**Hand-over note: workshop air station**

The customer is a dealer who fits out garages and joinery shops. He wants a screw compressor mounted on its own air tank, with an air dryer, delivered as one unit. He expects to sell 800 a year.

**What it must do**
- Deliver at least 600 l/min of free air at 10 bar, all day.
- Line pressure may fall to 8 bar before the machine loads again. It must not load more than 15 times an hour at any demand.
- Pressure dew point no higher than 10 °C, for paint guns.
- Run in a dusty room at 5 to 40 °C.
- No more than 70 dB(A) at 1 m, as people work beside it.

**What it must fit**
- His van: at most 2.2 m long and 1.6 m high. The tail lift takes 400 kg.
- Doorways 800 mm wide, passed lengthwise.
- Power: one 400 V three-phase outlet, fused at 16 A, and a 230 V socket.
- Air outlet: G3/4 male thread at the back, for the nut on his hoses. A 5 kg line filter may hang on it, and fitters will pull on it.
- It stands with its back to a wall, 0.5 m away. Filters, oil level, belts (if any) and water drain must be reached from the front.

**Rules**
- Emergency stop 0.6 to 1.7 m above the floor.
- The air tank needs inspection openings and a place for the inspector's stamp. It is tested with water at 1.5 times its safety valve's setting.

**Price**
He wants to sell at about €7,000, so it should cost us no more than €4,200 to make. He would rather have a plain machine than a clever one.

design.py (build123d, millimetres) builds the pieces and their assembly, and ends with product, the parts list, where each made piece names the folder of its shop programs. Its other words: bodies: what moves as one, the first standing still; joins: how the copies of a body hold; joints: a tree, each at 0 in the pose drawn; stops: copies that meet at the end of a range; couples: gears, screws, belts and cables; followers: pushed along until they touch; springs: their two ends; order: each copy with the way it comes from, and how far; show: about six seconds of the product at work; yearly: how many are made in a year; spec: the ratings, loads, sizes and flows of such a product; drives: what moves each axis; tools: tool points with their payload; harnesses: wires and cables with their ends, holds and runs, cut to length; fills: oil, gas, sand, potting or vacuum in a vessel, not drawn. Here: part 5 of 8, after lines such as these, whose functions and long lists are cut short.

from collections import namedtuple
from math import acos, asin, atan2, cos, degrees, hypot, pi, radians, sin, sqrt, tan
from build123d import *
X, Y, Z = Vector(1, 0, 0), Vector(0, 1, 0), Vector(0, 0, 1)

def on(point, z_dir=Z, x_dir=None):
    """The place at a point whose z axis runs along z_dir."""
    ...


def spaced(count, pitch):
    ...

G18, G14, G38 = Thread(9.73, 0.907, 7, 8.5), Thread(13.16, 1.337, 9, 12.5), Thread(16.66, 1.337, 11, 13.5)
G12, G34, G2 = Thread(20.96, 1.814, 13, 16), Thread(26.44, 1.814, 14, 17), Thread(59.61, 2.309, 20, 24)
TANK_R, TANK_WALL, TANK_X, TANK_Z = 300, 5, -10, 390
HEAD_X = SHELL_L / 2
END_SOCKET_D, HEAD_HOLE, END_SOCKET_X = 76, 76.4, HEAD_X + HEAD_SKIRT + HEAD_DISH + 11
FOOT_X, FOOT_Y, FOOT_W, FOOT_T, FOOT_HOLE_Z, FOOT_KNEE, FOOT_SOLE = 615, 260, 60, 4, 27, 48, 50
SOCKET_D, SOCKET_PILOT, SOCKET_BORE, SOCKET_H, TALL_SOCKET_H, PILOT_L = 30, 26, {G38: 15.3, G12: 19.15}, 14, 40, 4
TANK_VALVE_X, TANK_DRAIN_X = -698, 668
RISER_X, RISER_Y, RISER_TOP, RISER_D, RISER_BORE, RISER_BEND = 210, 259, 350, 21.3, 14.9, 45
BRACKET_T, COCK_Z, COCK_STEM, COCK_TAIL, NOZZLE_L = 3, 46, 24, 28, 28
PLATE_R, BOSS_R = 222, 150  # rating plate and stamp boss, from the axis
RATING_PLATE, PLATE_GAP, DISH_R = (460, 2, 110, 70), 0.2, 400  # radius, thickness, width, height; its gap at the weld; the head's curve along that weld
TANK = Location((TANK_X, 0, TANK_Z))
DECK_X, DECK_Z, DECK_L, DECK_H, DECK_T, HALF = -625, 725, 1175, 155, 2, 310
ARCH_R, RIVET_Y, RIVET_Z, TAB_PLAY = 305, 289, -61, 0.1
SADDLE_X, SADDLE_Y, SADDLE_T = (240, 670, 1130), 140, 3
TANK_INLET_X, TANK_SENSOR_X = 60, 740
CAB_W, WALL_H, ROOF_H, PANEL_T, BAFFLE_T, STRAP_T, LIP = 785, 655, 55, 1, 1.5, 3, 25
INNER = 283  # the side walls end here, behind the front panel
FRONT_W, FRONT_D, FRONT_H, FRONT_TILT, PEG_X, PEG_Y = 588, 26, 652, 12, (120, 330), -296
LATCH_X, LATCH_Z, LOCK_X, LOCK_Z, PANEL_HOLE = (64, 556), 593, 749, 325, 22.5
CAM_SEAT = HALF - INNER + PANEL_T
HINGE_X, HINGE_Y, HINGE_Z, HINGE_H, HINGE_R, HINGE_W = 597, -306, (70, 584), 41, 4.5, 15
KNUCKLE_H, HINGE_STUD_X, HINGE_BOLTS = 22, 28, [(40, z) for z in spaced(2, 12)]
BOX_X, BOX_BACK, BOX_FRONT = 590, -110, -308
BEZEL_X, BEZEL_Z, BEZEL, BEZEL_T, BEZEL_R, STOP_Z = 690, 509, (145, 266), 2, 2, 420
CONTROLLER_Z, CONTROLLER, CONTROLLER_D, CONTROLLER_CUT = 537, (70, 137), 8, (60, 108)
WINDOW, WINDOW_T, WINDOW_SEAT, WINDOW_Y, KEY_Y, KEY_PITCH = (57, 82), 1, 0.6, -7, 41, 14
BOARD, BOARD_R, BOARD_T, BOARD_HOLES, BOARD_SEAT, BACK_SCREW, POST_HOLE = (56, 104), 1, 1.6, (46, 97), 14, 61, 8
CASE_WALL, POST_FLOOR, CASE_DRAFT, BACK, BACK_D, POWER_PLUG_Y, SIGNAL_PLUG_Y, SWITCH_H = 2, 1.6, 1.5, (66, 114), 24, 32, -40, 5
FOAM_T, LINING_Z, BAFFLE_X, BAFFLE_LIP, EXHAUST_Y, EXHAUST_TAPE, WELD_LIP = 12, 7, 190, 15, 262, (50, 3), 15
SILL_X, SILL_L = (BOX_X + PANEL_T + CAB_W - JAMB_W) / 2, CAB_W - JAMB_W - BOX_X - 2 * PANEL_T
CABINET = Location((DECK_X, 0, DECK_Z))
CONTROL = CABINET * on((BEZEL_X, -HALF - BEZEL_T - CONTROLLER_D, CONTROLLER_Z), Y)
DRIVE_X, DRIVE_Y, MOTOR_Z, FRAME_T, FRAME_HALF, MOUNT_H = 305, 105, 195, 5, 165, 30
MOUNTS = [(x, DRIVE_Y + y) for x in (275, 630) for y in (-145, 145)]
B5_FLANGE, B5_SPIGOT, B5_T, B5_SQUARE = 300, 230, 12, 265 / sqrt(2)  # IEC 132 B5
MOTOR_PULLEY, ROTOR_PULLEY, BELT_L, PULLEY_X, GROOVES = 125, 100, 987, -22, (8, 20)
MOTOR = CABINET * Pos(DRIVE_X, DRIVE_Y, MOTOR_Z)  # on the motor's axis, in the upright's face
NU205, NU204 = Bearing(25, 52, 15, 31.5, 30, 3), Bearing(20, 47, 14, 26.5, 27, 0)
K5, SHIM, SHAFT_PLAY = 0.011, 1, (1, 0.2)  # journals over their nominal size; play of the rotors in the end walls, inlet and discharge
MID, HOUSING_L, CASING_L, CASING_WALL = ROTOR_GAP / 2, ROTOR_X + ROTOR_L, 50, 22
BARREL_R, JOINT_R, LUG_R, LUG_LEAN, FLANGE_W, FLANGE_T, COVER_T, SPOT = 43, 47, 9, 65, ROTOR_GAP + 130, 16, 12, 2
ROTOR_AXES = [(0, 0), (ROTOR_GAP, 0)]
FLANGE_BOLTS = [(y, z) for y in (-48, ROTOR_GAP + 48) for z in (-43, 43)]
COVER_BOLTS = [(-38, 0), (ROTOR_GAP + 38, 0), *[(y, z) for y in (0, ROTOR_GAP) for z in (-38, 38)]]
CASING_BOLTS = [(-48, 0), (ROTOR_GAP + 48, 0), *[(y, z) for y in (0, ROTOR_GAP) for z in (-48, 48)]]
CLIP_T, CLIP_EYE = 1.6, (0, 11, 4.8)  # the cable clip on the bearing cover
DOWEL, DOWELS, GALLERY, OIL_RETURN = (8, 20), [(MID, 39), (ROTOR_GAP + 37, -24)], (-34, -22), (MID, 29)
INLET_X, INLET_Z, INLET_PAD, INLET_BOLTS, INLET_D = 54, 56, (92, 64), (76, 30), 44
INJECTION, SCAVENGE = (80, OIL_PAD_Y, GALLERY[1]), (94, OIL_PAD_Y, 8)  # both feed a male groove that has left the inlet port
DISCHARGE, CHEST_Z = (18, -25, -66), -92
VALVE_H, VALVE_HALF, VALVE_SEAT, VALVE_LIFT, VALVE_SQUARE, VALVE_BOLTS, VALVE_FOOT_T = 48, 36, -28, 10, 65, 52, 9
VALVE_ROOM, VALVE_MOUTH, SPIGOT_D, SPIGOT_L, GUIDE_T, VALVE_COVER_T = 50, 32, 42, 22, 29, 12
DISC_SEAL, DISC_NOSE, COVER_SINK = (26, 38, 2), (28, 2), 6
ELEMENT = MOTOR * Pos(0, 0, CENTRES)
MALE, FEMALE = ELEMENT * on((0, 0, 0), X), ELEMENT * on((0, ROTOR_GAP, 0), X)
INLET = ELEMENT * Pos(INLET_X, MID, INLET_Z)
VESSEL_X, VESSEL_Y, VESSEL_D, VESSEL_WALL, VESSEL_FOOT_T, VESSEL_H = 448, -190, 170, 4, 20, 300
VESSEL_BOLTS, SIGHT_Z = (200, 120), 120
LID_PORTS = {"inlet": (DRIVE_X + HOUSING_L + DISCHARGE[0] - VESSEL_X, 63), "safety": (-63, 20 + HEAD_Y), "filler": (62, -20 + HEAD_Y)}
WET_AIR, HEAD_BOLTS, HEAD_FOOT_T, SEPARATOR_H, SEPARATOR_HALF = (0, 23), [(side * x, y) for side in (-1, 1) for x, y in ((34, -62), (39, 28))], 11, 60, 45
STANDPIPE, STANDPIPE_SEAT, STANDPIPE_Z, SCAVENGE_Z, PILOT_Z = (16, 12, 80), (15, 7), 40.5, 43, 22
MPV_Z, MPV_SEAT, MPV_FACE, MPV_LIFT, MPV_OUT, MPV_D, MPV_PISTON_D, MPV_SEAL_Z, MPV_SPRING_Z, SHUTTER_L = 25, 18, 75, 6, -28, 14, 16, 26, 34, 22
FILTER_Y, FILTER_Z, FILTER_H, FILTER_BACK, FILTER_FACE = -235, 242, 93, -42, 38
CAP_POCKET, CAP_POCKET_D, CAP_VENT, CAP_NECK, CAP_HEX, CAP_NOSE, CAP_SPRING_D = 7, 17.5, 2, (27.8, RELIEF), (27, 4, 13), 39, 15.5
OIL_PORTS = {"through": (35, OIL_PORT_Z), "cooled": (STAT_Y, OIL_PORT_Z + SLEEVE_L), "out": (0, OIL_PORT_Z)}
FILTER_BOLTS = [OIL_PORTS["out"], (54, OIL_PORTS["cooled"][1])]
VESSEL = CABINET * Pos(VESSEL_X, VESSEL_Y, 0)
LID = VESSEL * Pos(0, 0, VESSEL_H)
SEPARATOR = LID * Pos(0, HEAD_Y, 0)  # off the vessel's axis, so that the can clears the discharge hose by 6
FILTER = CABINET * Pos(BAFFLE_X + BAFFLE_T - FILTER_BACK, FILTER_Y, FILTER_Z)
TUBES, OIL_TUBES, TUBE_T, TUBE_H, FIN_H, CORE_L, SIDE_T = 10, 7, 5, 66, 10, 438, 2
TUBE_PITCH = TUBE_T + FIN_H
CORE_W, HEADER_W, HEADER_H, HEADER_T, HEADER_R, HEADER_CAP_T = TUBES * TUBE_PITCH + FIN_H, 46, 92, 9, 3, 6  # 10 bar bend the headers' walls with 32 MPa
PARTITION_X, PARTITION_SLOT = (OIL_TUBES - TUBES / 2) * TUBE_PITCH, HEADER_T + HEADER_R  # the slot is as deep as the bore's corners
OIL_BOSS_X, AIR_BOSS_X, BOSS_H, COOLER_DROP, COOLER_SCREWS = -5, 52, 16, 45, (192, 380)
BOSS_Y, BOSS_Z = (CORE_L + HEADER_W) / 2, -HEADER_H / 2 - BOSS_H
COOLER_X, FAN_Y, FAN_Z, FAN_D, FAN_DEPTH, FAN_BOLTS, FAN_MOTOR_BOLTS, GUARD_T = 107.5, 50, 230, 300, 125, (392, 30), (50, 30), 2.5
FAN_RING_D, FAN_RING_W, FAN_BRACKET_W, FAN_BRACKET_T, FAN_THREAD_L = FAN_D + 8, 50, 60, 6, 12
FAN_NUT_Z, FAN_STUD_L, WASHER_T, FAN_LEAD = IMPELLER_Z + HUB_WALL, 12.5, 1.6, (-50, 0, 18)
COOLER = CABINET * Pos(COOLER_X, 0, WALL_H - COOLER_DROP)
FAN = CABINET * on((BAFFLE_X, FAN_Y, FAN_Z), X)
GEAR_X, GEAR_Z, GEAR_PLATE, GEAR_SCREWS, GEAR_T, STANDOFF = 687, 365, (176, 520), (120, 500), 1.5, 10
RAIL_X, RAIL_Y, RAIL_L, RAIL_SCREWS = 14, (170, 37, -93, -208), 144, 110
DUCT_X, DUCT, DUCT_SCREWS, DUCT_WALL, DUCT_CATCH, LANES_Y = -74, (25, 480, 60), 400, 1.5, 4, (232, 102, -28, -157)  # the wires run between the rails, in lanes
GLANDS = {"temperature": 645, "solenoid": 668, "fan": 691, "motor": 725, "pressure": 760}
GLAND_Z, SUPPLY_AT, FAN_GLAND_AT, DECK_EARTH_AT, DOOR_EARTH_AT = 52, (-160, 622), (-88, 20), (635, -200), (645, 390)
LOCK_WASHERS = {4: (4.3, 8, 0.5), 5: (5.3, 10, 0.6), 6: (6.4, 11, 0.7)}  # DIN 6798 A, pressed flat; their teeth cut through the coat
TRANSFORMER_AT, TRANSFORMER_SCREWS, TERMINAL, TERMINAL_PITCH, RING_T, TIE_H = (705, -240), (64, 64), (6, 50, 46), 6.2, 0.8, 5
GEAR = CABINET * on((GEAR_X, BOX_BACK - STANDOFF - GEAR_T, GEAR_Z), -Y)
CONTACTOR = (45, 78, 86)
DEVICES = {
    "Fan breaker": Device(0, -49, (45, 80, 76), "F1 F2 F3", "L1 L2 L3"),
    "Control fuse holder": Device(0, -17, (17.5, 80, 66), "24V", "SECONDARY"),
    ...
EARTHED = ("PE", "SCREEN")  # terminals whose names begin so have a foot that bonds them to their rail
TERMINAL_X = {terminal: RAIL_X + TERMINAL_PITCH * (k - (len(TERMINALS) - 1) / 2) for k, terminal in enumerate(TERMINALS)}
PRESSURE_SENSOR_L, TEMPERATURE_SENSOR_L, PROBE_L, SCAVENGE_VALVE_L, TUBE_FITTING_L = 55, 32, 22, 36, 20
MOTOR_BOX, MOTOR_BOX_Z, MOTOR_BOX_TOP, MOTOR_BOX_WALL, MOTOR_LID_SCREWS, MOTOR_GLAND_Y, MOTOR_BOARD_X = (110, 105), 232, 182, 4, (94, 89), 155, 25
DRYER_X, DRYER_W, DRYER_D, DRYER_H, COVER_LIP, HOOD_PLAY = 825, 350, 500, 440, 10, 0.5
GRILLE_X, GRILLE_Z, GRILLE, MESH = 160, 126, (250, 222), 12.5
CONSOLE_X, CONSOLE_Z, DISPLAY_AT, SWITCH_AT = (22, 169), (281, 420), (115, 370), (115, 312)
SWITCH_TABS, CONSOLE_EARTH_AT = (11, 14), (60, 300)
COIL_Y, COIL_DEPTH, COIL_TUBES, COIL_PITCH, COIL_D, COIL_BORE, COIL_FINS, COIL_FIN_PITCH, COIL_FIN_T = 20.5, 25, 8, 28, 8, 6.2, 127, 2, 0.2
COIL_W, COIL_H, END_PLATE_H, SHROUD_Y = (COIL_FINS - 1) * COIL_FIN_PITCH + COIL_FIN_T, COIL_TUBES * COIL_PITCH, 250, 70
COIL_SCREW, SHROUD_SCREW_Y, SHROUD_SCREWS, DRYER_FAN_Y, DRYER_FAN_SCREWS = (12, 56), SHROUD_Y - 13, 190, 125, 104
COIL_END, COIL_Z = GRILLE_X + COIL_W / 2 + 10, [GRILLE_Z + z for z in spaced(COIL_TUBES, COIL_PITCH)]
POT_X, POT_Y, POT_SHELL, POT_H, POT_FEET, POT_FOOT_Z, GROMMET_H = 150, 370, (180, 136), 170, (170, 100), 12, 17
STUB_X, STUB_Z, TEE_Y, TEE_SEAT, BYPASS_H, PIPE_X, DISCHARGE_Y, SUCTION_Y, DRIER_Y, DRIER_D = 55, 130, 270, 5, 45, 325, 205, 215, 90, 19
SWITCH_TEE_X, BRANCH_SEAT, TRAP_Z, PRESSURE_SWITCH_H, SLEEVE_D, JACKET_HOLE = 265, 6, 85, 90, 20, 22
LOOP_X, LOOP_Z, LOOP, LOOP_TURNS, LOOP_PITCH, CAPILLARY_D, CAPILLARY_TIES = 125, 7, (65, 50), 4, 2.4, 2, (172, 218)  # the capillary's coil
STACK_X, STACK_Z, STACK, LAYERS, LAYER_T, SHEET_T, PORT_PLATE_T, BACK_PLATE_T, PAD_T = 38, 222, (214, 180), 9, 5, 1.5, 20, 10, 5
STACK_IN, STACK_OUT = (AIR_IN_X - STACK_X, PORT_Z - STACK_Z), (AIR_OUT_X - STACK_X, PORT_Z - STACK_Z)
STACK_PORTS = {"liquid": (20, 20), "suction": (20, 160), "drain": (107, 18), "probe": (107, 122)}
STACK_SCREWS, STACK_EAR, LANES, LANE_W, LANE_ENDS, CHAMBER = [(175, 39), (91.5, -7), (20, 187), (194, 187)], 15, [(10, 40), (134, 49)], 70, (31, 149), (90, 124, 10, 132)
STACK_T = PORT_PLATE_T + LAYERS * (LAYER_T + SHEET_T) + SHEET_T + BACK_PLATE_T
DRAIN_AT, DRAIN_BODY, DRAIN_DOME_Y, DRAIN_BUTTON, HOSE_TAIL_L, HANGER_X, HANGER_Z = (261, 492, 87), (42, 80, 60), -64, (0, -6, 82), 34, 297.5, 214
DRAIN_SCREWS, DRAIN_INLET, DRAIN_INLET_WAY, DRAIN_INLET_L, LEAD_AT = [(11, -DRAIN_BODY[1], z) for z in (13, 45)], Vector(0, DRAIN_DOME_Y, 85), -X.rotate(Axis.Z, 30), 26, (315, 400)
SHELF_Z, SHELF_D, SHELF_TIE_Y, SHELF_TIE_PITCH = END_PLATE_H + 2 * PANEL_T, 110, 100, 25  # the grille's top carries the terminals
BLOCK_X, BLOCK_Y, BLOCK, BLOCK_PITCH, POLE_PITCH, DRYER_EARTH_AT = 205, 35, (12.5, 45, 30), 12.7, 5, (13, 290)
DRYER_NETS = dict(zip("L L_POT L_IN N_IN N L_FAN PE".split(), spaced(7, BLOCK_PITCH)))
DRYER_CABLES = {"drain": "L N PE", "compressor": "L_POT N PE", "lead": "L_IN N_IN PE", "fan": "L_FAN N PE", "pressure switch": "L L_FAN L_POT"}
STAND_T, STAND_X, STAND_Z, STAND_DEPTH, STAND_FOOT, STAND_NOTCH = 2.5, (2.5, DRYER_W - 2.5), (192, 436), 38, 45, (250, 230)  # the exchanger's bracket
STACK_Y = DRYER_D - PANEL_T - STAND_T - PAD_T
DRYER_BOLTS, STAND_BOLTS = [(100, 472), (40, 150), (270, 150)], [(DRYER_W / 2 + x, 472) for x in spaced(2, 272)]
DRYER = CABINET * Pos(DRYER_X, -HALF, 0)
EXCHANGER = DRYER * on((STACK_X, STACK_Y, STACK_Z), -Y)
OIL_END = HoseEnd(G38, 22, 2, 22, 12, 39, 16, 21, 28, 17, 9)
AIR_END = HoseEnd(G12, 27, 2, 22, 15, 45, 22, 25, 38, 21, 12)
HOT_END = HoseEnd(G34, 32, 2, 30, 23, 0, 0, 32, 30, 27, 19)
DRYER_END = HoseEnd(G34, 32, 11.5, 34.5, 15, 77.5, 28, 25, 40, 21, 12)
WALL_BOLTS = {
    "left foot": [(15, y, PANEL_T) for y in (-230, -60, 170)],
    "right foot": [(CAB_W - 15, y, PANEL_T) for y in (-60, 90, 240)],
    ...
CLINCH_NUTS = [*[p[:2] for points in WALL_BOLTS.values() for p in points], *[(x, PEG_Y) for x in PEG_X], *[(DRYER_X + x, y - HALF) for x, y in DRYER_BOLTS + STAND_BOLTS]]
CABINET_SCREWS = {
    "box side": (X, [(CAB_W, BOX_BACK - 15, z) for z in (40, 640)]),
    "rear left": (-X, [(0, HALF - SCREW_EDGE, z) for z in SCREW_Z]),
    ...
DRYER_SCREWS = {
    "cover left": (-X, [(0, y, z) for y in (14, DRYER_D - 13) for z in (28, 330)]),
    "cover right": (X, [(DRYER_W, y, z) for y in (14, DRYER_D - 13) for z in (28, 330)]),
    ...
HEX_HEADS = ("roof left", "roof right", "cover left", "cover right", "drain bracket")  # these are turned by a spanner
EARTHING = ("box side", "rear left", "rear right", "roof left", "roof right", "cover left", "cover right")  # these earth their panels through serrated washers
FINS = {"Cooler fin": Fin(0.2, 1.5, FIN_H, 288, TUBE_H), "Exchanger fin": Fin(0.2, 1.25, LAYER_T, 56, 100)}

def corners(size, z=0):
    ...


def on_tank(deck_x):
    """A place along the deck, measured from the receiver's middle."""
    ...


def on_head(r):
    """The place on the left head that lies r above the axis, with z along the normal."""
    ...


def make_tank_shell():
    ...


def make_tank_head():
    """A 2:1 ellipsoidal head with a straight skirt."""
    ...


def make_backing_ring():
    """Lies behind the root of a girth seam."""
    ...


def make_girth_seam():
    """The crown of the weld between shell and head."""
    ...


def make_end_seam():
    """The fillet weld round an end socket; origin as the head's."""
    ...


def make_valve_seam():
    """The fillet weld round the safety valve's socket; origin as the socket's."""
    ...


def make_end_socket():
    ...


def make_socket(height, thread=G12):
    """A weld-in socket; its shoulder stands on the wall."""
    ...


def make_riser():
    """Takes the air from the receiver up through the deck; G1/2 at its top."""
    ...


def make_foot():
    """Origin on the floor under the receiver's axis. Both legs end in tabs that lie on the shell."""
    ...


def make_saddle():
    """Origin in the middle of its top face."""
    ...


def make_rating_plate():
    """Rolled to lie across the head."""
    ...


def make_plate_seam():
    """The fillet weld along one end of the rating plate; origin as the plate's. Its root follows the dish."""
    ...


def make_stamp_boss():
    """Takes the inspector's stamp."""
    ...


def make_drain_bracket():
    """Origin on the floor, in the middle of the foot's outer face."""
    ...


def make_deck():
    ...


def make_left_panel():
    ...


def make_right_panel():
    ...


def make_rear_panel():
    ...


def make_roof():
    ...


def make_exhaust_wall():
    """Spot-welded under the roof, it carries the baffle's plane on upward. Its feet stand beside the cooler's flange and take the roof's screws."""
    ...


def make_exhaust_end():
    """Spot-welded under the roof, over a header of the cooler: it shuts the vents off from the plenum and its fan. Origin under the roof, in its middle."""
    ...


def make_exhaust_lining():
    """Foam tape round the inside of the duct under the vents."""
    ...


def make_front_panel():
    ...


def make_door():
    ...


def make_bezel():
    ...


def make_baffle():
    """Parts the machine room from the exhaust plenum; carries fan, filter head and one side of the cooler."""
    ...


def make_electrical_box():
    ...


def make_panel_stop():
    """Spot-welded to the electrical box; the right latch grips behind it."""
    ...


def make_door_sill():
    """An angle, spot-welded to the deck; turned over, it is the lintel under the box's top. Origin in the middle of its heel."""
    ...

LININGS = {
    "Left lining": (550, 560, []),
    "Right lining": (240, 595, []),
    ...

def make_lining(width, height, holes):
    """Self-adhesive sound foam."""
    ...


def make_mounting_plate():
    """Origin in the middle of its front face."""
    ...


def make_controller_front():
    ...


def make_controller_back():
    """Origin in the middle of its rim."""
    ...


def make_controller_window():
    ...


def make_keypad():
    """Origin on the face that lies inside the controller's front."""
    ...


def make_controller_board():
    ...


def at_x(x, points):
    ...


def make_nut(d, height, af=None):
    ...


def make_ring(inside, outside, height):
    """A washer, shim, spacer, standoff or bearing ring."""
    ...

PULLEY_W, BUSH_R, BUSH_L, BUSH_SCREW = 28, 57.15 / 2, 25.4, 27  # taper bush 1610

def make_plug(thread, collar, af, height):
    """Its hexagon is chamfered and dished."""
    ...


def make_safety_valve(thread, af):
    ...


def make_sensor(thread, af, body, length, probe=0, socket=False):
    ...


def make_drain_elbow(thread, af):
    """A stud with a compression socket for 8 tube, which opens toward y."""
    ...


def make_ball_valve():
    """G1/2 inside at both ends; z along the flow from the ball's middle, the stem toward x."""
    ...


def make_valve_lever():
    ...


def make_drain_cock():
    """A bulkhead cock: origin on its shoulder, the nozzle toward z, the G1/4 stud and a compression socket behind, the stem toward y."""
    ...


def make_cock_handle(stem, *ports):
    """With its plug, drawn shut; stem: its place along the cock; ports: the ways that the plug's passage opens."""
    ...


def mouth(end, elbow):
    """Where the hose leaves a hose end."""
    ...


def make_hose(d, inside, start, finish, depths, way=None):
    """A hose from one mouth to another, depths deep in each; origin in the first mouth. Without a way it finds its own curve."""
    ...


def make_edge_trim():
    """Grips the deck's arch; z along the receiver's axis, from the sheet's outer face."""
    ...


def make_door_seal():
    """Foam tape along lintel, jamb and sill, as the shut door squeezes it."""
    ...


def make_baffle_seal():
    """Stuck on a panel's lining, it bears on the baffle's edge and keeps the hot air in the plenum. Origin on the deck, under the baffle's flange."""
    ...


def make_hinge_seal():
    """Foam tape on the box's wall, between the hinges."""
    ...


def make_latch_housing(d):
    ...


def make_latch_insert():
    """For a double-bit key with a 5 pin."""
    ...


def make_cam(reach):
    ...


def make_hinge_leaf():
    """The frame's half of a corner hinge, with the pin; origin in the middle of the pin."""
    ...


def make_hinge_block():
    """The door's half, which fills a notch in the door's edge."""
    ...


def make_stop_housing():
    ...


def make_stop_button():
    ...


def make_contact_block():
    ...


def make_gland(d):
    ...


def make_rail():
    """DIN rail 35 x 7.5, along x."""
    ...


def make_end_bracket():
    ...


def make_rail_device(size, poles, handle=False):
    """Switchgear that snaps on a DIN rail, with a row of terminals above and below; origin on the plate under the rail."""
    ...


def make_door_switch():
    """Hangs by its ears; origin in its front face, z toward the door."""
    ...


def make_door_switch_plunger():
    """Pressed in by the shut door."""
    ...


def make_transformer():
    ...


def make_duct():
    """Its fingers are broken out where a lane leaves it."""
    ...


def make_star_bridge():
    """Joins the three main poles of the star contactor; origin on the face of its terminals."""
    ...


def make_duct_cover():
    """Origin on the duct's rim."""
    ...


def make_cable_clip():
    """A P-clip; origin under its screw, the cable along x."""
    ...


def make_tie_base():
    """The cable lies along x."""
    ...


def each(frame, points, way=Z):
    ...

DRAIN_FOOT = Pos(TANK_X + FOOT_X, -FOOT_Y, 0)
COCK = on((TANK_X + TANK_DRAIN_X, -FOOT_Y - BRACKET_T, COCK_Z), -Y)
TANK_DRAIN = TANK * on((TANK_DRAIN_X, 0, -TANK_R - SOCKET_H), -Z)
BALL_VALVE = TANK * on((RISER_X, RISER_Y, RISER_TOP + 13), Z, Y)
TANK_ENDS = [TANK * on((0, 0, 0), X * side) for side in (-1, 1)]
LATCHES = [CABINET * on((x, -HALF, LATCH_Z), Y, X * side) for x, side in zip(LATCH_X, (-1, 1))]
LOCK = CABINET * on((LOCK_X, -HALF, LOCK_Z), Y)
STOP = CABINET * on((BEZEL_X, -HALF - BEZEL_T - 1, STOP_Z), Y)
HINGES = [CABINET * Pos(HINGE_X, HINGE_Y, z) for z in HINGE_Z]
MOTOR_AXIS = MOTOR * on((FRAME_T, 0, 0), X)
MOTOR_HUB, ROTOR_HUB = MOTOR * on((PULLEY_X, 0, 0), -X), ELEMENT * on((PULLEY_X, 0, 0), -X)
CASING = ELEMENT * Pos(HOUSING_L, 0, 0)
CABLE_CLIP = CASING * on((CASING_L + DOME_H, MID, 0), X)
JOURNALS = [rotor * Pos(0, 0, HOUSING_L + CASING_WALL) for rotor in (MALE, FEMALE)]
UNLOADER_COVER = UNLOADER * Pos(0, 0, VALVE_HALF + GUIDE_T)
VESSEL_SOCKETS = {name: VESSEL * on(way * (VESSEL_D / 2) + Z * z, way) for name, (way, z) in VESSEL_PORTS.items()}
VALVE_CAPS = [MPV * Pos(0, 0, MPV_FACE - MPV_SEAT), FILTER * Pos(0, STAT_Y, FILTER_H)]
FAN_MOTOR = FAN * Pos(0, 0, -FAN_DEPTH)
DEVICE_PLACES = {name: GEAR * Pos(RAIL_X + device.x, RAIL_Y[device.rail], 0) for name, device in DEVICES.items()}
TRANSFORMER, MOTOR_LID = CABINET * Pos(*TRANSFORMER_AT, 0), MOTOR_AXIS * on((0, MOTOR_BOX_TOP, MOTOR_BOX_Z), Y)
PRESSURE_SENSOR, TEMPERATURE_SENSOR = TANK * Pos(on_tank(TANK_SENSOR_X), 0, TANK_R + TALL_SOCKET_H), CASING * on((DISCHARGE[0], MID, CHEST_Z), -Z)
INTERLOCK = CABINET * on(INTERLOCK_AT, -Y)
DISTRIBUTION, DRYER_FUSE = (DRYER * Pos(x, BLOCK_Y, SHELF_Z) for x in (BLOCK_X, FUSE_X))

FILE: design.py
SHELF_TIE_X = {name: BLOCK_X + x for name, x in zip(DRYER_CABLES, spaced(len(DRYER_CABLES), SHELF_TIE_PITCH))}
Earth = namedtuple("Earth", "d wall place")  # the stud's size, the sheet's thickness, and its inner face, with x the way the wire leaves
EARTHS = {
    "deck": Earth(6, DECK_T, CABINET * on((*DECK_EARTH_AT, 0), Z, Y)),
    "door": Earth(4, PANEL_T, CABINET * on((DOOR_EARTH_AT[0], PANEL_T - HALF, DOOR_EARTH_AT[1]), Y, Z)),
    "dryer": Earth(4, PANEL_T, DRYER * on((DRYER_W - 2 * PANEL_T, *DRYER_EARTH_AT), -X, Y)),
    "console": Earth(4, PANEL_T, DRYER * on((CONSOLE_EARTH_AT[0], PANEL_T, CONSOLE_EARTH_AT[1]), Y, Z)),
}
# Each gland: its size, its place, and the thickness of its wall
GLAND_PLACES = {
    **{cable: ("Large" if cable == "motor" else "Small", CABINET * on((x, BOX_BACK, GLAND_Z), Y), PANEL_T) for cable, x in GLANDS.items()},
    "supply": ("Large", CABINET * on((CAB_W, *SUPPLY_AT), X), PANEL_T),
    "baffle": ("Small", CABINET * on((BAFFLE_X + BAFFLE_T, *FAN_GLAND_AT), X), BAFFLE_T),
    "lead": ("Small", DRYER * on((LEAD_AT[0], DRYER_D, LEAD_AT[1]), Y), PANEL_T + STAND_T),
}
# Each tie base: the piece that it sticks to, and its place, with x along the cable
TIES = {
    "loom wall": ("Electrical box", CABINET * on((BOX_X + PANEL_T, -235, 160), X, Z)),
    "loom door": ("Door", CABINET * on((630, PANEL_T - HALF, 450), Y, Z)),
    "stop wire": ("Door", CABINET * on((662, PANEL_T - HALF, 430), Y, -Z)),
    "fan bracket": ("Fan bracket", FAN_MOTOR * on((-110, 0, 0), Z, -X)),
    **{f"fan {k}": ("Deck", CABINET * Pos(x, y, 0)) for k, (x, y) in enumerate(((125, -88), (290, -85), (400, -85), (510, -85), (625, -70)), 1)},
    **{f"{cable} {k}": ("Electrical box", CABINET * on((GLANDS[cable], BOX_BACK, z), Y, -Z)) for cable, heights in (("temperature", (340, 250, 160)), ("solenoid", (480, 370, 260, 150))) for k, z in enumerate(heights, 1)},
    **{f"pilot {k}": ("Electrical box", CABINET * on((BOX_X, -160, z), -X, Z)) for k, z in enumerate((405, 500), 1)},
    **{f"drain {k}": ("Dryer chassis", DRYER * on((x, y, PANEL_T), Z, way)) for k, (x, y, way) in enumerate(((236, 475, -X), (96, 458, -X), (16, 368, -Y), (16, 275, -Y), (24, 180, -Y)), 1)},
    **{name: ("Condenser shroud", DRYER * on((x, SHROUD_Y, z), Y, way)) for name, x, z, way in (("drain 6", 44, 60, Z), ("drain 7", 44, 180, Z), ("drain 8", 86, 227, X))},
    **{f"shelf {name}": ("Dryer grille", DRYER * on((x, SHELF_TIE_Y, SHELF_Z), Z, -Y)) for name, x in SHELF_TIE_X.items()},
}
DISPLAY, SWITCH = DRYER * on((DISPLAY_AT[0], 0, DISPLAY_AT[1]), Y), DRYER * on((SWITCH_AT[0], 0, SWITCH_AT[1]), Y)
DRYER_FAN = DRYER * Pos(GRILLE_X, DRYER_FAN_Y, GRILLE_Z)
POT, BYPASS = DRYER * Pos(POT_X, POT_Y, 0), DRYER * Pos(POT_X, TEE_Y, STUB_Z)
DRAIN = DRYER * Pos(DRAIN_AT)
SWITCH_TEE = DRYER * on((SWITCH_TEE_X, DISCHARGE_Y, STUB_Z), -X)
PRESSURE_SWITCH = DRYER * Pos(SWITCH_TEE_X, DISCHARGE_Y, STUB_Z + TEE_SEAT)
STACK_BACK = {name: EXCHANGER * Pos(*at, STACK_T) for name, at in STACK_PORTS.items()}
STACK_DRAIN = STACK_BACK["drain"] * Rot(0, 0, -135)
LAYER = [EXCHANGER * Pos(0, 0, PORT_PLATE_T + SHEET_T + k * (LAYER_T + SHEET_T)) for k in range(LAYERS + 1)]

WIDE_OIL_END = OIL_END._replace(thread=G12, af=27)
HOSE_ENDS = {
    "Discharge hose end": (HOT_END, False), "Air hose end": (AIR_END, False), "Air hose elbow": (AIR_END, True), "Dryer hose elbow": (DRYER_END, True),
    "Oil hose end": (OIL_END, False), "Oil hose elbow": (OIL_END, True), "Cooler hose end": (WIDE_OIL_END, False), "Vessel hose elbow": (WIDE_OIL_END, True),
}
Way = namedtuple("Way", "radius lead_out lead_in corners", defaults=(0, ()))
# Each hose: its two ends with their ports, and its way
HOSES = {
    "Discharge hose": (("Discharge hose end", CASING * on(DISCHARGE, -Y)), ("Discharge hose end", LID * Pos(*LID_PORTS["inlet"], 0)), Way(81, 143)),
    "Separator hose": (("Air hose elbow", SEPARATOR * on((-SEPARATOR_HALF, MPV_OUT, MPV_Z), -X, (0, -0.1, 1))), ("Air hose elbow", COOLER * on((AIR_BOSS_X, -BOSS_Y, BOSS_Z), -Z)), None),
    "Delivery hose": (("Air hose end", COOLER * on((AIR_BOSS_X, BOSS_Y, BOSS_Z), -Z)), ("Air hose elbow", TANK * on((on_tank(TANK_INLET_X), 0, TANK_R + TALL_SOCKET_H), Z, Y)), Way(120, 95, 187)),
    "Oil feed hose": (("Vessel hose elbow", VESSEL_SOCKETS["oil"] * Pos(0, 0, SOCKET_H) * Rot(0, 0, -60)), ("Oil hose elbow", FILTER * on((FILTER_FACE, *OIL_PORTS["through"]), X, (0, 0.7, -1))), None),
    "Hot oil hose": (("Oil hose elbow", FILTER * on((FILTER_BACK, *OIL_PORTS["through"]), -X, (0, 1, 1.2))), ("Cooler hose end", COOLER * on((OIL_BOSS_X, BOSS_Y, BOSS_Z), -Z)), Way(95, 130, 100)),
    "Cool oil hose": (("Cooler hose end", COOLER * on((OIL_BOSS_X, -BOSS_Y, BOSS_Z), -Z)), ("Oil hose elbow", FILTER * on((FILTER_BACK, *OIL_PORTS["cooled"]), -X, (0, -0.2, 1))), None),
    "Injection hose": (("Oil hose elbow", FILTER * on((FILTER_FACE, *OIL_PORTS["out"]), X, (0, 0.2, 1))), ("Oil hose end", ELEMENT * on(INJECTION, -Y)), None),
    "Dryer hose": (("Dryer hose elbow", EXCHANGER * on((*STACK_IN, 0), -Z, -Y)), ("Air hose elbow", BALL_VALVE * on((0, 0, 26), Z, -Y)), Way(62, 71)),
}
ELBOW_MOUTH = on((0, 26, 20), Y)
TANK_DRAIN_TUBE = (TANK_DRAIN * ELBOW_MOUTH, COCK * on((0, 0, -COCK_TAIL), -Z), (14, 14))
CONDENSATE_TUBE = (STACK_DRAIN * ELBOW_MOUTH, DRAIN * on(DRAIN_INLET + DRAIN_INLET_WAY * DRAIN_INLET_L, DRAIN_INLET_WAY), (14, 14))
CONDENSATE_HOSE = (DRAIN * on((0, HOSE_TAIL_L, 0), Y), on((461, 345, 640), Z), (18, 60), Way(80, 35, 30, [(461, 320, 752)]))


def hose(name):
    (a, port_a), (b, port_b), way = HOSES[name]
    end, start = HOSE_ENDS[a][0], port_a * mouth(*HOSE_ENDS[a])
    return start * make_hose(end.hose, end.bore, start, port_b * mouth(*HOSE_ENDS[b]), [HOSE_ENDS[e][0].ferrule_l - 4 for e in (a, b)], way)


def sheet_screws(frame, screws):
    """The uses of tapping screws, and of the washers under them."""
    uses = {}
    for use, (head, points) in screws.items():
        seats = each(frame, points, head)
        if use in EARTHING:
            uses[f"{use} washers"] = ("Lock washer M4", seats)
            seats = [seat * Pos(0, 0, LOCK_WASHERS[4][2]) for seat in seats]
        uses[use] = ("Hex tapping screw" if use in HEX_HEADS else "Tapping screw", seats)
    return uses


def rail_device(name, handle=False):
    return DEVICE_PLACES[name] * make_rail_device(DEVICES[name].size, len(DEVICES[name].above.split()), handle)


# Repeated pieces, by their use: the piece, and the places of its copies
USES = {
    # receiver
    "heads": ("Tank head", [end * Pos(0, 0, HEAD_X) for end in TANK_ENDS]),
    "backing rings": ("Backing ring", [end * Pos(0, 0, HEAD_X) for end in TANK_ENDS]),
    "girth seams": ("Girth seam", [end * Pos(0, 0, HEAD_X) for end in TANK_ENDS]),
    "end seams": ("End seam", [end * Pos(0, 0, HEAD_X) for end in TANK_ENDS]),
    "plate seams": ("Plate seam", [on_head(PLATE_R) * Pos(0, 0, PLATE_GAP) * Rot(0, 0, turn) for turn in (0, 180)]),
    "end sockets": ("End socket", [end * Pos(0, 0, END_SOCKET_X) for end in TANK_ENDS]),
    "end plugs": ("End plug", [end * Pos(0, 0, END_SOCKET_X) * Rot(0, 0, 30) for end in TANK_ENDS]),
    "feet": ("Foot", [Pos(TANK_X + x, 0, 0) * Rot(0, 0, turn) for turn in (0, 180) for x in (-FOOT_X, FOOT_X)]),
    "saddles": ("Saddle", each(CABINET, [(x, 0, -DECK_T) for x in SADDLE_X])),
    "drain socket": ("Socket", [TANK_DRAIN * Pos(0, 0, -SOCKET_H)]),
    "tall sockets": ("Tall socket", each(TANK, [(on_tank(x), 0, TANK_R) for x in (TANK_INLET_X, TANK_SENSOR_X)])),
    "saddle nuts": ("Weld nut M8", each(CABINET, [(x, y, -DECK_T - SADDLE_T) for x in SADDLE_X for y in (-SADDLE_Y, SADDLE_Y)], -Z)),
    "bracket bolt": ("Bolt M10x20", [DRAIN_FOOT * on((0, -BRACKET_T, FOOT_HOLE_Z), -Y)]),
    "bracket nut": ("Nut M10", [DRAIN_FOOT * on((0, FOOT_T, FOOT_HOLE_Z), Y)]),
    # deck
    "deck bolts": ("Bolt M8x16", each(CABINET, [(x, y, 0) for x in SADDLE_X for y in (-SADDLE_Y, SADDLE_Y)])),
    "deck nuts": ("Clinch nut M8", each(CABINET, [(x, y, -DECK_T) for x, y in MOUNTS], -Z) + each(VESSEL, corners(VESSEL_BOLTS, -DECK_T), -Z)),
    "clinch nuts": ("Clinch nut M5", each(CABINET, [(x, y, -DECK_T) for x, y in CLINCH_NUTS], -Z)),
    **{use: ("Bolt M5x8", each(CABINET, points)) for use, points in WALL_BOLTS.items()},
    "rivets": ("Rivet", [CABINET * on((x, y, RIVET_Z), out) for x, out in ((0, -X), (DECK_L, X)) for y in (-RIVET_Y, RIVET_Y)]),
    "trims": ("Edge trim", each(TANK, [(on_tank(x), 0, 0) for x in (0, DECK_L - DECK_T)], X)),
    "pegs": ("Panel peg", each(CABINET, [(x, PEG_Y, 0) for x in PEG_X])),
    "exhaust ends": ("Exhaust end", [CABINET * Pos(BAFFLE_X / 2 + PANEL_T, 0, WALL_H + ROOF_H - PANEL_T) * Rot(0, 0, turn) * Pos(0, EXHAUST_Y, 0) for turn in (0, 180)]),
    **{f"{side} baffle seal": ("Baffle seal", [CABINET * Pos(BAFFLE_X + BAFFLE_T + BAFFLE_LIP / 2, 0, 0) * Rot(0, 0, turn)]) for side, turn in (("front", 180), ("rear", 0))},
    # front panel and door
    "latch housings": ("Latch housing", LATCHES),
    "latch inserts": ("Latch insert", LATCHES),
    "latch nuts": ("Panel nut", [latch * Pos(0, 0, PANEL_T) for latch in LATCHES]),
    "latch cams": ("Latch cam", [latch * Pos(0, 0, CAM_SEAT) for latch in (*LATCHES, LOCK)]),
    "latch washers": ("Lock washer M5", [latch * Pos(0, 0, CAM_SEAT + 3) for latch in LATCHES]),
    "lock washer": ("Lock washer M5", [LOCK * Pos(0, 0, CAM_SEAT + 3)]),
    "latch bolts": ("Bolt M5x8", [latch * Pos(0, 0, CAM_SEAT + 3 + LOCK_WASHERS[5][2]) * Rot(0, 0, 30) for latch in LATCHES]),
    "lock bolt": ("Bolt M5x8", [LOCK * Pos(0, 0, CAM_SEAT + 3 + LOCK_WASHERS[5][2])]),
    "door nuts": ("Panel nut", [LOCK * Pos(0, 0, PANEL_T), STOP * Pos(0, 0, 1 + BEZEL_T + PANEL_T)]),
    "hinge leaves": ("Hinge leaf", HINGES),
    "hinge blocks": ("Hinge block", HINGES),
    "hinge studs": ("Stud M4", [hinge * on((HINGE_STUD_X, -HALF - HINGE_Y, 0), Y) for hinge in HINGES]),
    "hinge nuts": ("Nut M4", [hinge * on((HINGE_STUD_X, PANEL_T + 3 - HALF - HINGE_Y, 0), Y) for hinge in HINGES]),
    "hinge bolts": ("Bolt M5x8", [hinge * on(at, -X) for hinge in HINGES for at in at_x(BOX_X - HINGE_X, HINGE_BOLTS)]),
    "board screws": ("Small tapping screw", each(CONTROL, corners(BOARD_HOLES, BOARD_SEAT + BOARD_T))),
    "controller screws": ("Small tapping screw", each(CONTROL, [(0, y, CONTROLLER_D + BEZEL_T + PANEL_T + CASE_WALL) for y in (-BACK_SCREW, BACK_SCREW)])),
    **sheet_screws(CABINET, CABINET_SCREWS),
    # drive
    "mounts": ("Rubber mount", each(CABINET, [(x, y, 0) for x, y in MOUNTS])),
    "mount nuts": ("Lock nut M8", each(CABINET, [(x, y, MOUNT_H + FRAME_T) for x, y in MOUNTS])),
    "motor washers": ("Washer M12", each(MOTOR * on((-FRAME_T, 0, 0), -X), corners((B5_SQUARE, B5_SQUARE)))),
    "motor bolts": ("Bolt M12x40", each(MOTOR * on((-FRAME_T, 0, 0), -X), corners((B5_SQUARE, B5_SQUARE), 2.5))),
    "nut straps": ("Nut strap", [MOTOR_AXIS * Pos(0, 0, B5_T) * Rot(0, 0, turn) for turn in (180, 0)]),
    "motor nuts": ("Weld nut M12", each(MOTOR_AXIS, corners((B5_SQUARE, B5_SQUARE), B5_T + STRAP_T))),
    "motor bush screws": ("Bush screw", each(MOTOR_HUB, [(0, y, PULLEY_W) for y in (-BUSH_SCREW, BUSH_SCREW)])),
    "rotor bush screws": ("Bush screw", each(ROTOR_HUB, [(0, y, PULLEY_W) for y in (-BUSH_SCREW, BUSH_SCREW)])),
    "belts": ("Belt", each(MOTOR, [(PULLEY_X - x, 0, 0) for x in GROOVES], X)),
    "element bolts": ("Bolt M10x20", each(ELEMENT, at_x(-FRAME_T, FLANGE_BOLTS), -X)),
    # screw element and inlet valve
    "roller inner rings": ("Roller bearing inner", [*JOURNALS, FEMALE * Pos(0, 0, NU204.x)]),
    "roller outer rings": ("Roller bearing outer", [*JOURNALS, FEMALE * Pos(0, 0, NU204.x)]),
    "thrust inner rings": ("Thrust bearing inner", [journal * Pos(0, 0, NU204.width) for journal in JOURNALS]),
    "thrust outer rings": ("Thrust bearing outer", [journal * Pos(0, 0, NU204.width) for journal in JOURNALS]),
    "shims": ("Rotor shim", [journal * Pos(0, 0, -SHIM) for journal in JOURNALS]),
    "shaft nuts": ("Shaft nut", [journal * Pos(0, 0, 2 * NU204.width) for journal in JOURNALS]),
    "bearing spacers": ("Bearing spacer", each(CASING, at_x(CASING_L, ROTOR_AXES), X)),
    "dowels": ("Dowel", each(CASING, at_x(-DOWEL[1] / 2, DOWELS), X)),
    "oil jets": ("Oil jet", [ELEMENT * on((0.2, *GALLERY), -X), CASING * on((-0.2, *GALLERY), X)]),
    "casing screws": ("Cap screw M8x80", each(CASING, at_x(CASING_L + COVER_T, CASING_BOLTS), X)),
    "seal cover screws": ("Cap screw M6x20", each(ELEMENT, at_x(-COVER_T, COVER_BOLTS), -X)),
    "inlet screws": ("Cap screw M6x20", each(INLET, corners(INLET_BOLTS, VALVE_FOOT_T))),
    "unloader screws": ("Cap screw M6x45", each(UNLOADER_COVER, corners((VALVE_BOLTS, VALVE_BOLTS), VALVE_COVER_T - COVER_SINK))),
    # oil vessel, separator head, filter head
    "vessel sockets": ("Socket", list(VESSEL_SOCKETS.values())),
    "vessel bolts": ("Bolt M8x30", each(VESSEL, corners(VESSEL_BOLTS, VESSEL_FOOT_T))),
    "head screws": ("Cap screw M8x20", each(SEPARATOR, [(x, y, HEAD_FOOT_T) for x, y in HEAD_BOLTS])),
    "cap seals": ("Cap seal", [cap * Pos(0, 0, -CAP_NECK[1] / 2) for cap in VALVE_CAPS]),
    "tube fittings": ("Tube fitting", [SEPARATOR * on((SEPARATOR_HALF, 0, PILOT_Z), X), ELEMENT * on(SCAVENGE, -Y)]),
    "filter head bolts": ("Bolt M8x16", each(FILTER, at_x(FILTER_BACK - BAFFLE_T, FILTER_BOLTS), -X)),
    **{f"{name} {k}": (piece, [place]) for name, (*ends, _) in HOSES.items() for k, (piece, place) in enumerate(ends, 1)},
    # cooler and fan
    "cooler tubes": ("Cooler tube", each(COOLER, [(x, 0, 0) for x in spaced(TUBES, TUBE_PITCH)])),
    "cooler fins": ("Cooler fin", each(COOLER, [(k * TUBE_PITCH - CORE_W / 2, 3 - CORE_L / 2, -TUBE_H / 2) for k in range(TUBES + 1)], X)),
    "cooler sides": ("Cooler side", [COOLER * Rot(0, 0, turn) * Pos(CORE_W / 2, 0, 0) for turn in (0, 180)]),
    **{f"{end} caps": ("Header cap", each(COOLER, [(x, y, 0) for x in spaced(2, CORE_W - HEADER_CAP_T)])) for end, y in (("front", -BOSS_Y), ("rear", BOSS_Y))},
    **{f"{end} partition": ("Header partition", [COOLER * Pos(PARTITION_X, y, 0)]) for end, y in (("front", -BOSS_Y), ("rear", BOSS_Y))},
    **{f"{end} bosses": ("Cooler boss", each(COOLER, [(x, y, -HEADER_H / 2) for x in (OIL_BOSS_X, AIR_BOSS_X)], -Z)) for end, y in (("front", -BOSS_Y), ("rear", BOSS_Y))},

    "fan motor bolts": ("Bolt M5x16", each(FAN_MOTOR, corners(FAN_MOTOR_BOLTS, -FAN_BRACKET_T), -Z)),
    "fan guard bolts": ("Bolt M6x16", each(FAN, corners(FAN_BOLTS, BAFFLE_T + GUARD_T))),
    "fan bracket nuts": ("Weld nut M6", each(FAN, corners(FAN_BOLTS, -FAN_BRACKET_T), -Z)),
    "impeller washer": ("Washer M8", [FAN_MOTOR * Pos(0, 0, FAN_NUT_Z)]),
    "impeller nut": ("Lock nut M8", [FAN_MOTOR * Pos(0, 0, FAN_NUT_Z + WASHER_T)]),
    # electrical box
    "standoffs": ("Standoff", each(GEAR, corners(GEAR_SCREWS, -GEAR_T - STANDOFF))),
    "plate bolts": ("Bolt M5x8", each(GEAR, corners(GEAR_SCREWS))),
    "rails": ("Rail", each(GEAR, [(RAIL_X, y, 0) for y in RAIL_Y])),
    "rail screws": ("Tapping screw", each(GEAR, [(RAIL_X + s * RAIL_SCREWS / 2, y, 1) for y in RAIL_Y for s in (-1, 1)] + [(DUCT_X, s * DUCT_SCREWS / 2, 1.5) for s in (-1, 1)])),
    **{name: ("Contactor", [place]) for name, place in DEVICE_PLACES.items() if name.endswith("contactor")},
    **{f"{cable} {net}": ("Earth terminal" if net.startswith(EARTHED) else "Terminal", [GEAR * Pos(x, RAIL_Y[3], 0)]) for (cable, net), x in TERMINAL_X.items()},
    "end brackets": ("End bracket", each(GEAR, [(outer(TERMINAL_X.values()) + side * TERMINAL[0], RAIL_Y[3], 0) for outer, side in ((min, -1), (max, 1))])),
    # wiring
    **{f"{name} gland": (f"{size} gland", [place]) for name, (size, place, _) in GLAND_PLACES.items()},
    **{f"{name} gland nut": (f"{size} gland nut", [place * on((0, 0, -wall), -Z)]) for name, (size, place, wall) in GLAND_PLACES.items()},
    "terminal box gland": ("Large gland", [MOTOR_AXIS * on((-MOTOR_BOX[0] / 2, MOTOR_GLAND_Y, MOTOR_BOX_Z), -X)]),
    "clip bolt": ("Bolt M5x8", [CABLE_CLIP * Pos(0, 0, CLIP_T)]),
    "motor lid bolts": ("Bolt M5x10", each(MOTOR_LID, corners(MOTOR_LID_SCREWS, 3))),
    **{f"{name} earth stud": (f"Stud M{d}", [place * Pos(0, 0, -wall)]) for name, (d, wall, place) in EARTHS.items()},
    **{f"{name} earth washer": (f"Lock washer M{d}", [place]) for name, (d, _, place) in EARTHS.items()},
    **{f"{name} earth nut": (f"Nut M{d}", [place * Pos(0, 0, LOCK_WASHERS[d][2] + RING_T)]) for name, (d, _, place) in EARTHS.items()},
    **{f"{name} tie": ("Tie base", [place]) for name, (_, place) in TIES.items()},
    # dryer
    **sheet_screws(DRYER, DRYER_SCREWS),
    "dryer rail": ("Rail", [DISTRIBUTION]),
    **{f"{net} block": ({"L": "Line", "N": "Neutral", "P": "Earth"}[net[0]] + " distribution block", [DISTRIBUTION * Pos(x, 0, 0)]) for net, x in DRYER_NETS.items()},
    "dryer end brackets": ("End bracket", each(DISTRIBUTION, [(x, 0, 0) for x in spaced(2, (len(DRYER_NETS) - 1) * BLOCK_PITCH + BLOCK[0] + TERMINAL[0])])),
    "dryer bolts": ("Bolt M5x8", each(DRYER, [(x, y, PANEL_T) for x, y in DRYER_BOLTS])),
    "stand bolts": ("Bolt M5x10", each(DRYER, [(x, y, PANEL_T + STAND_T) for x, y in STAND_BOLTS])),
    "pot studs": ("Long stud M6", each(POT, corners(POT_FEET))),
    "grommets": ("Grommet", each(POT, corners(POT_FEET, PANEL_T))),
    "pot washers": ("Wide washer M6", each(POT, corners(POT_FEET, PANEL_T + GROMMET_H))),
    "pot nuts": ("Lock nut M6", each(POT, corners(POT_FEET, PANEL_T + GROMMET_H + WASHER_T))),
    "condenser ends": ("Condenser end", [DRYER * Pos(GRILLE_X, 0, GRILLE_Z) * Rot(0, turn, 0) * Pos(COIL_W / 2, 0, 0) for turn in (0, 180)]),
    "hairpins": ("Hairpin", each(DRYER, [(COIL_END, COIL_Y, z + COIL_PITCH / 2) for z in COIL_Z[::2]])),
    "return bends": ("Return bend", each(DRYER, [(COIL_END, COIL_Y, z + COIL_PITCH / 2) for z in COIL_Z[1:-1:2]])),
    "bypass pipes": ("Bypass pipe", [BYPASS, BYPASS * Rot(0, 0, 180)]),
    "discharge tees": ("Discharge tee", [BYPASS * Pos(STUB_X, 0, 0), SWITCH_TEE]),
    "transition sleeves": ("Transition sleeve", [STACK_BACK[line] * Rot(0, 0, turn) for turn in (0, 180) for line in ("liquid", "suction")]),
    "capillary clips": ("Capillary clip", each(DRYER, [(LOOP_X + LOOP[0] / 2, SUCTION_Y + y, PANEL_T) for y in (0, LOOP[1])])),
    "capillary ties": ("Capillary tie", each(DRYER, [(POT_X - STUB_X, SUCTION_Y, z) for z in CAPILLARY_TIES])),
    "parting sheets": ("Parting sheet", [layer * Pos(0, 0, -SHEET_T) for layer in LAYER]),
    "wet frames": ("Wet frame", LAYER[0:LAYERS:2]),
    "cold frames": ("Cold frame", LAYER[1:LAYERS:2]),
    "exchanger fins": ("Exchanger fin", [layer * Pos(x + FINS["Exchanger fin"].pitch / 2, y, 0) for layer in LAYER[:LAYERS] for x, y in LANES]),
    "exchanger spacers": ("Spacer", each(EXCHANGER, [(x, y, 0) for x, y in STACK_SCREWS], -Z)),
    "exchanger bolts": ("Bolt M6x20", each(EXCHANGER, [(x, y, STACK_Y - DRYER_D) for x, y in STACK_SCREWS], -Z)),
    "drain bolts": ("Bolt M5x10", each(DRAIN * Pos(0, -BAFFLE_T, 0), DRAIN_SCREWS, -Y)),
}


def copies(piece, shape):
    return [place * shape for name, places in USES.values() if name == piece for place in places]


def named(*uses):
    """The names of the copies that serve these uses."""
    count, names = {}, {}
    for use, (piece, places) in USES.items():
        first = count.get(piece, 0)
        names[use], count[piece] = [f"{piece}-{first + k + 1}" for k in range(len(places))], first + len(places)
    return [name for use in uses for name in names[use]]


if __name__ == "__main__":
    assembly = Compound(children=[
        TANK * make_tank_shell(),  # Tank shell-1
        *copies("Tank head", make_tank_head()),  # Tank head
        *copies("Backing ring", make_backing_ring()),  # Backing ring
        *copies("Girth seam", make_girth_seam()),  # Girth seam
        *copies("End socket", make_end_socket()),  # End socket
        *copies("Socket", make_socket(SOCKET_H)),  # Socket
        *copies("Tall socket", make_socket(TALL_SOCKET_H)),  # Tall socket
        TANK * Pos(TANK_VALVE_X, 0, TANK_R) * make_socket(SOCKET_H, G38),  # Valve socket-1
        *copies("End seam", make_end_seam()),  # End seam
        TANK * Pos(TANK_VALVE_X, 0, TANK_R) * make_valve_seam(),  # Valve seam-1
        TANK * Pos(RISER_X, 0, 0) * make_riser(),  # Riser-1
        *copies("Foot", make_foot()),  # Foot
        *copies("Saddle", make_saddle()),  # Saddle
        on_head(PLATE_R) * Pos(0, 0, PLATE_GAP) * make_rating_plate(),  # Rating plate-1
        *copies("Plate seam", make_plate_seam()),  # Plate seam
        on_head(BOSS_R) * make_stamp_boss(),  # Stamp boss-1
        DRAIN_FOOT * make_drain_bracket(),  # Drain bracket-1
        *copies("End plug", make_plug(G2, 70, 46, 16)),  # End plug
        TANK * Pos(TANK_VALVE_X, 0, TANK_R + SOCKET_H) * make_safety_valve(G38, 17),  # Tank safety valve-1
        PRESSURE_SENSOR * make_sensor(G12, 27, 22, PRESSURE_SENSOR_L, socket=True),  # Pressure sensor-1
        TANK_DRAIN * make_drain_elbow(G12, 24),  # Tank drain elbow-1
        TANK_DRAIN_TUBE[0] * make_hose(8, 6, *TANK_DRAIN_TUBE),  # Tank drain tube-1
        COCK * make_drain_cock(),  # Drain cock-1
        COCK * make_cock_handle(COCK_STEM, -X, X),  # Drain cock handle-1
        COCK * on((0, 0, -BRACKET_T), -Z) * make_nut(G14.d, 5, 17),  # Drain cock nut-1
        BALL_VALVE * make_ball_valve(),  # Ball valve-1
        BALL_VALVE * make_valve_lever(),  # Ball valve lever-1

        CABINET * make_deck(),  # Deck-1
        *copies("Edge trim", make_edge_trim()),  # Edge trim
        CABINET * make_left_panel(),  # Left panel-1
        CABINET * make_right_panel(),  # Right panel-1
        CABINET * make_rear_panel(),  # Rear panel-1
        CABINET * make_roof(),  # Roof-1
        CABINET * make_exhaust_wall(),  # Exhaust wall-1
        *copies("Exhaust end", make_exhaust_end()),  # Exhaust end
        CABINET * make_exhaust_lining(),  # Exhaust lining-1
        CABINET * make_front_panel(),  # Front panel-1
        CABINET * make_door(),  # Door-1
        CABINET * make_baffle(),  # Baffle-1
        CABINET * make_electrical_box(),  # Electrical box-1
        CABINET * make_panel_stop(),  # Panel stop-1
        CABINET * Pos(SILL_X, PANEL_T - INNER, 0) * make_door_sill(),  # Door sill-1
        CABINET * on((SILL_X, -INNER, WALL_H - PANEL_T), -Z) * make_door_sill(),  # Door lintel-1
        CABINET * make_door_seal(),  # Door seal-1
        CABINET * make_hinge_seal(),  # Hinge seal-1
        CABINET * on((PANEL_T, -272, 30), X) * make_lining(*LININGS["Left lining"]),  # Left lining-1
        CABINET * on((CAB_W - PANEL_T - FOAM_T, -40, 30), X) * make_lining(*LININGS["Right lining"]),  # Right lining-1
        CABINET * on((30, HALF - PANEL_T, 5), -Y) * make_lining(*LININGS["Rear lining"]),  # Rear lining-1
        CABINET * on((4, PANEL_T + FOAM_T - HALF, LINING_Z), -Y) * make_lining(*LININGS["Front lining"]),  # Front lining-1
        CABINET * Pos(220, -INNER, WALL_H + ROOF_H - PANEL_T - FOAM_T) * make_lining(*LININGS["Roof lining"]),  # Roof lining-1
        *copies("Baffle seal", make_baffle_seal()),  # Baffle seal
        *copies("Latch housing", make_latch_housing(33)),  # Latch housing
        *copies("Latch insert", make_latch_insert()),  # Latch insert
        *copies("Latch cam", make_cam(30)),  # Latch cam
        LOCK * make_latch_housing(28),  # Lock housing-1
        LOCK * make_latch_insert(),  # Lock insert-1
        *copies("Panel nut", make_nut(22, 5, 27)),  # Panel nut
        *copies("Hinge leaf", make_hinge_leaf()),  # Hinge leaf
        *copies("Hinge block", make_hinge_block()),  # Hinge block

        CABINET * Pos(BEZEL_X, -HALF - BEZEL_T, BEZEL_Z) * make_bezel(),  # Bezel-1
        CONTROL * make_controller_front(),  # Controller front-1
        CONTROL * Pos(0, WINDOW_Y, WINDOW_SEAT - WINDOW_T) * make_controller_window(),  # Controller window-1
        CONTROL * Pos(0, KEY_Y, CASE_WALL) * make_keypad(),  # Keypad-1
        CONTROL * Pos(0, 0, BOARD_SEAT) * make_controller_board(),  # Controller board-1
        CONTROL * Pos(0, 0, CONTROLLER_D + BEZEL_T + PANEL_T) * make_controller_back(),  # Controller back-1
        STOP * make_ring(PANEL_HOLE, 60, 1),  # Stop disc-1
        STOP * make_stop_housing(),  # Stop housing-1
        STOP * make_stop_button(),  # Stop button-1
        STOP * make_contact_block(),  # Contact block-1
        GEAR * make_mounting_plate(),  # Mounting plate-1
        *copies("Rail", make_rail()),  # Rail
        GEAR * Pos(DUCT_X, 0, 0) * make_duct(),  # Duct-1
        GEAR * Pos(DUCT_X, 0, DUCT[2]) * make_duct_cover(),  # Duct cover-1
        rail_device("Isolator", True),  # Isolator-1
        rail_device("Fan breaker", True),  # Fan breaker-1
        rail_device("Primary fuse holder", True),  # Primary fuse holder-1
        rail_device("Earth block"),  # Earth block-1
        rail_device("Control fuse holder", True),  # Control fuse holder-1
        *copies("Contactor", make_rail_device(CONTACTOR, 5)),  # Contactor
        DEVICE_PLACES["Star contactor"] * on((0, CONTACTOR[1] / 2, CONTACTOR[2] / 2), Y) * make_star_bridge(),  # Star bridge-1
        rail_device("Overload relay", True),  # Overload relay-1
        rail_device("Phase relay"),  # Phase relay-1
        INTERLOCK * make_door_switch(),  # Door switch-1
        INTERLOCK * make_door_switch_plunger(),  # Door switch plunger-1
        TRANSFORMER * make_transformer(),  # Transformer-1
        *copies("Terminal", make_rail_device(TERMINAL, 1)),  # Terminal
        *copies("Earth terminal", make_rail_device(TERMINAL, 1)),  # Earth terminal
        *copies("End bracket", make_end_bracket()),  # End bracket
        *copies("Tie base", make_tie_base()),  # Tie base
        CABLE_CLIP * make_cable_clip(),  # Cable clip-1
        *copies("Large gland", make_gland(25)),  # Large gland
        *copies("Large gland nut", make_nut(25, 5, 30)),  # Large gland nut
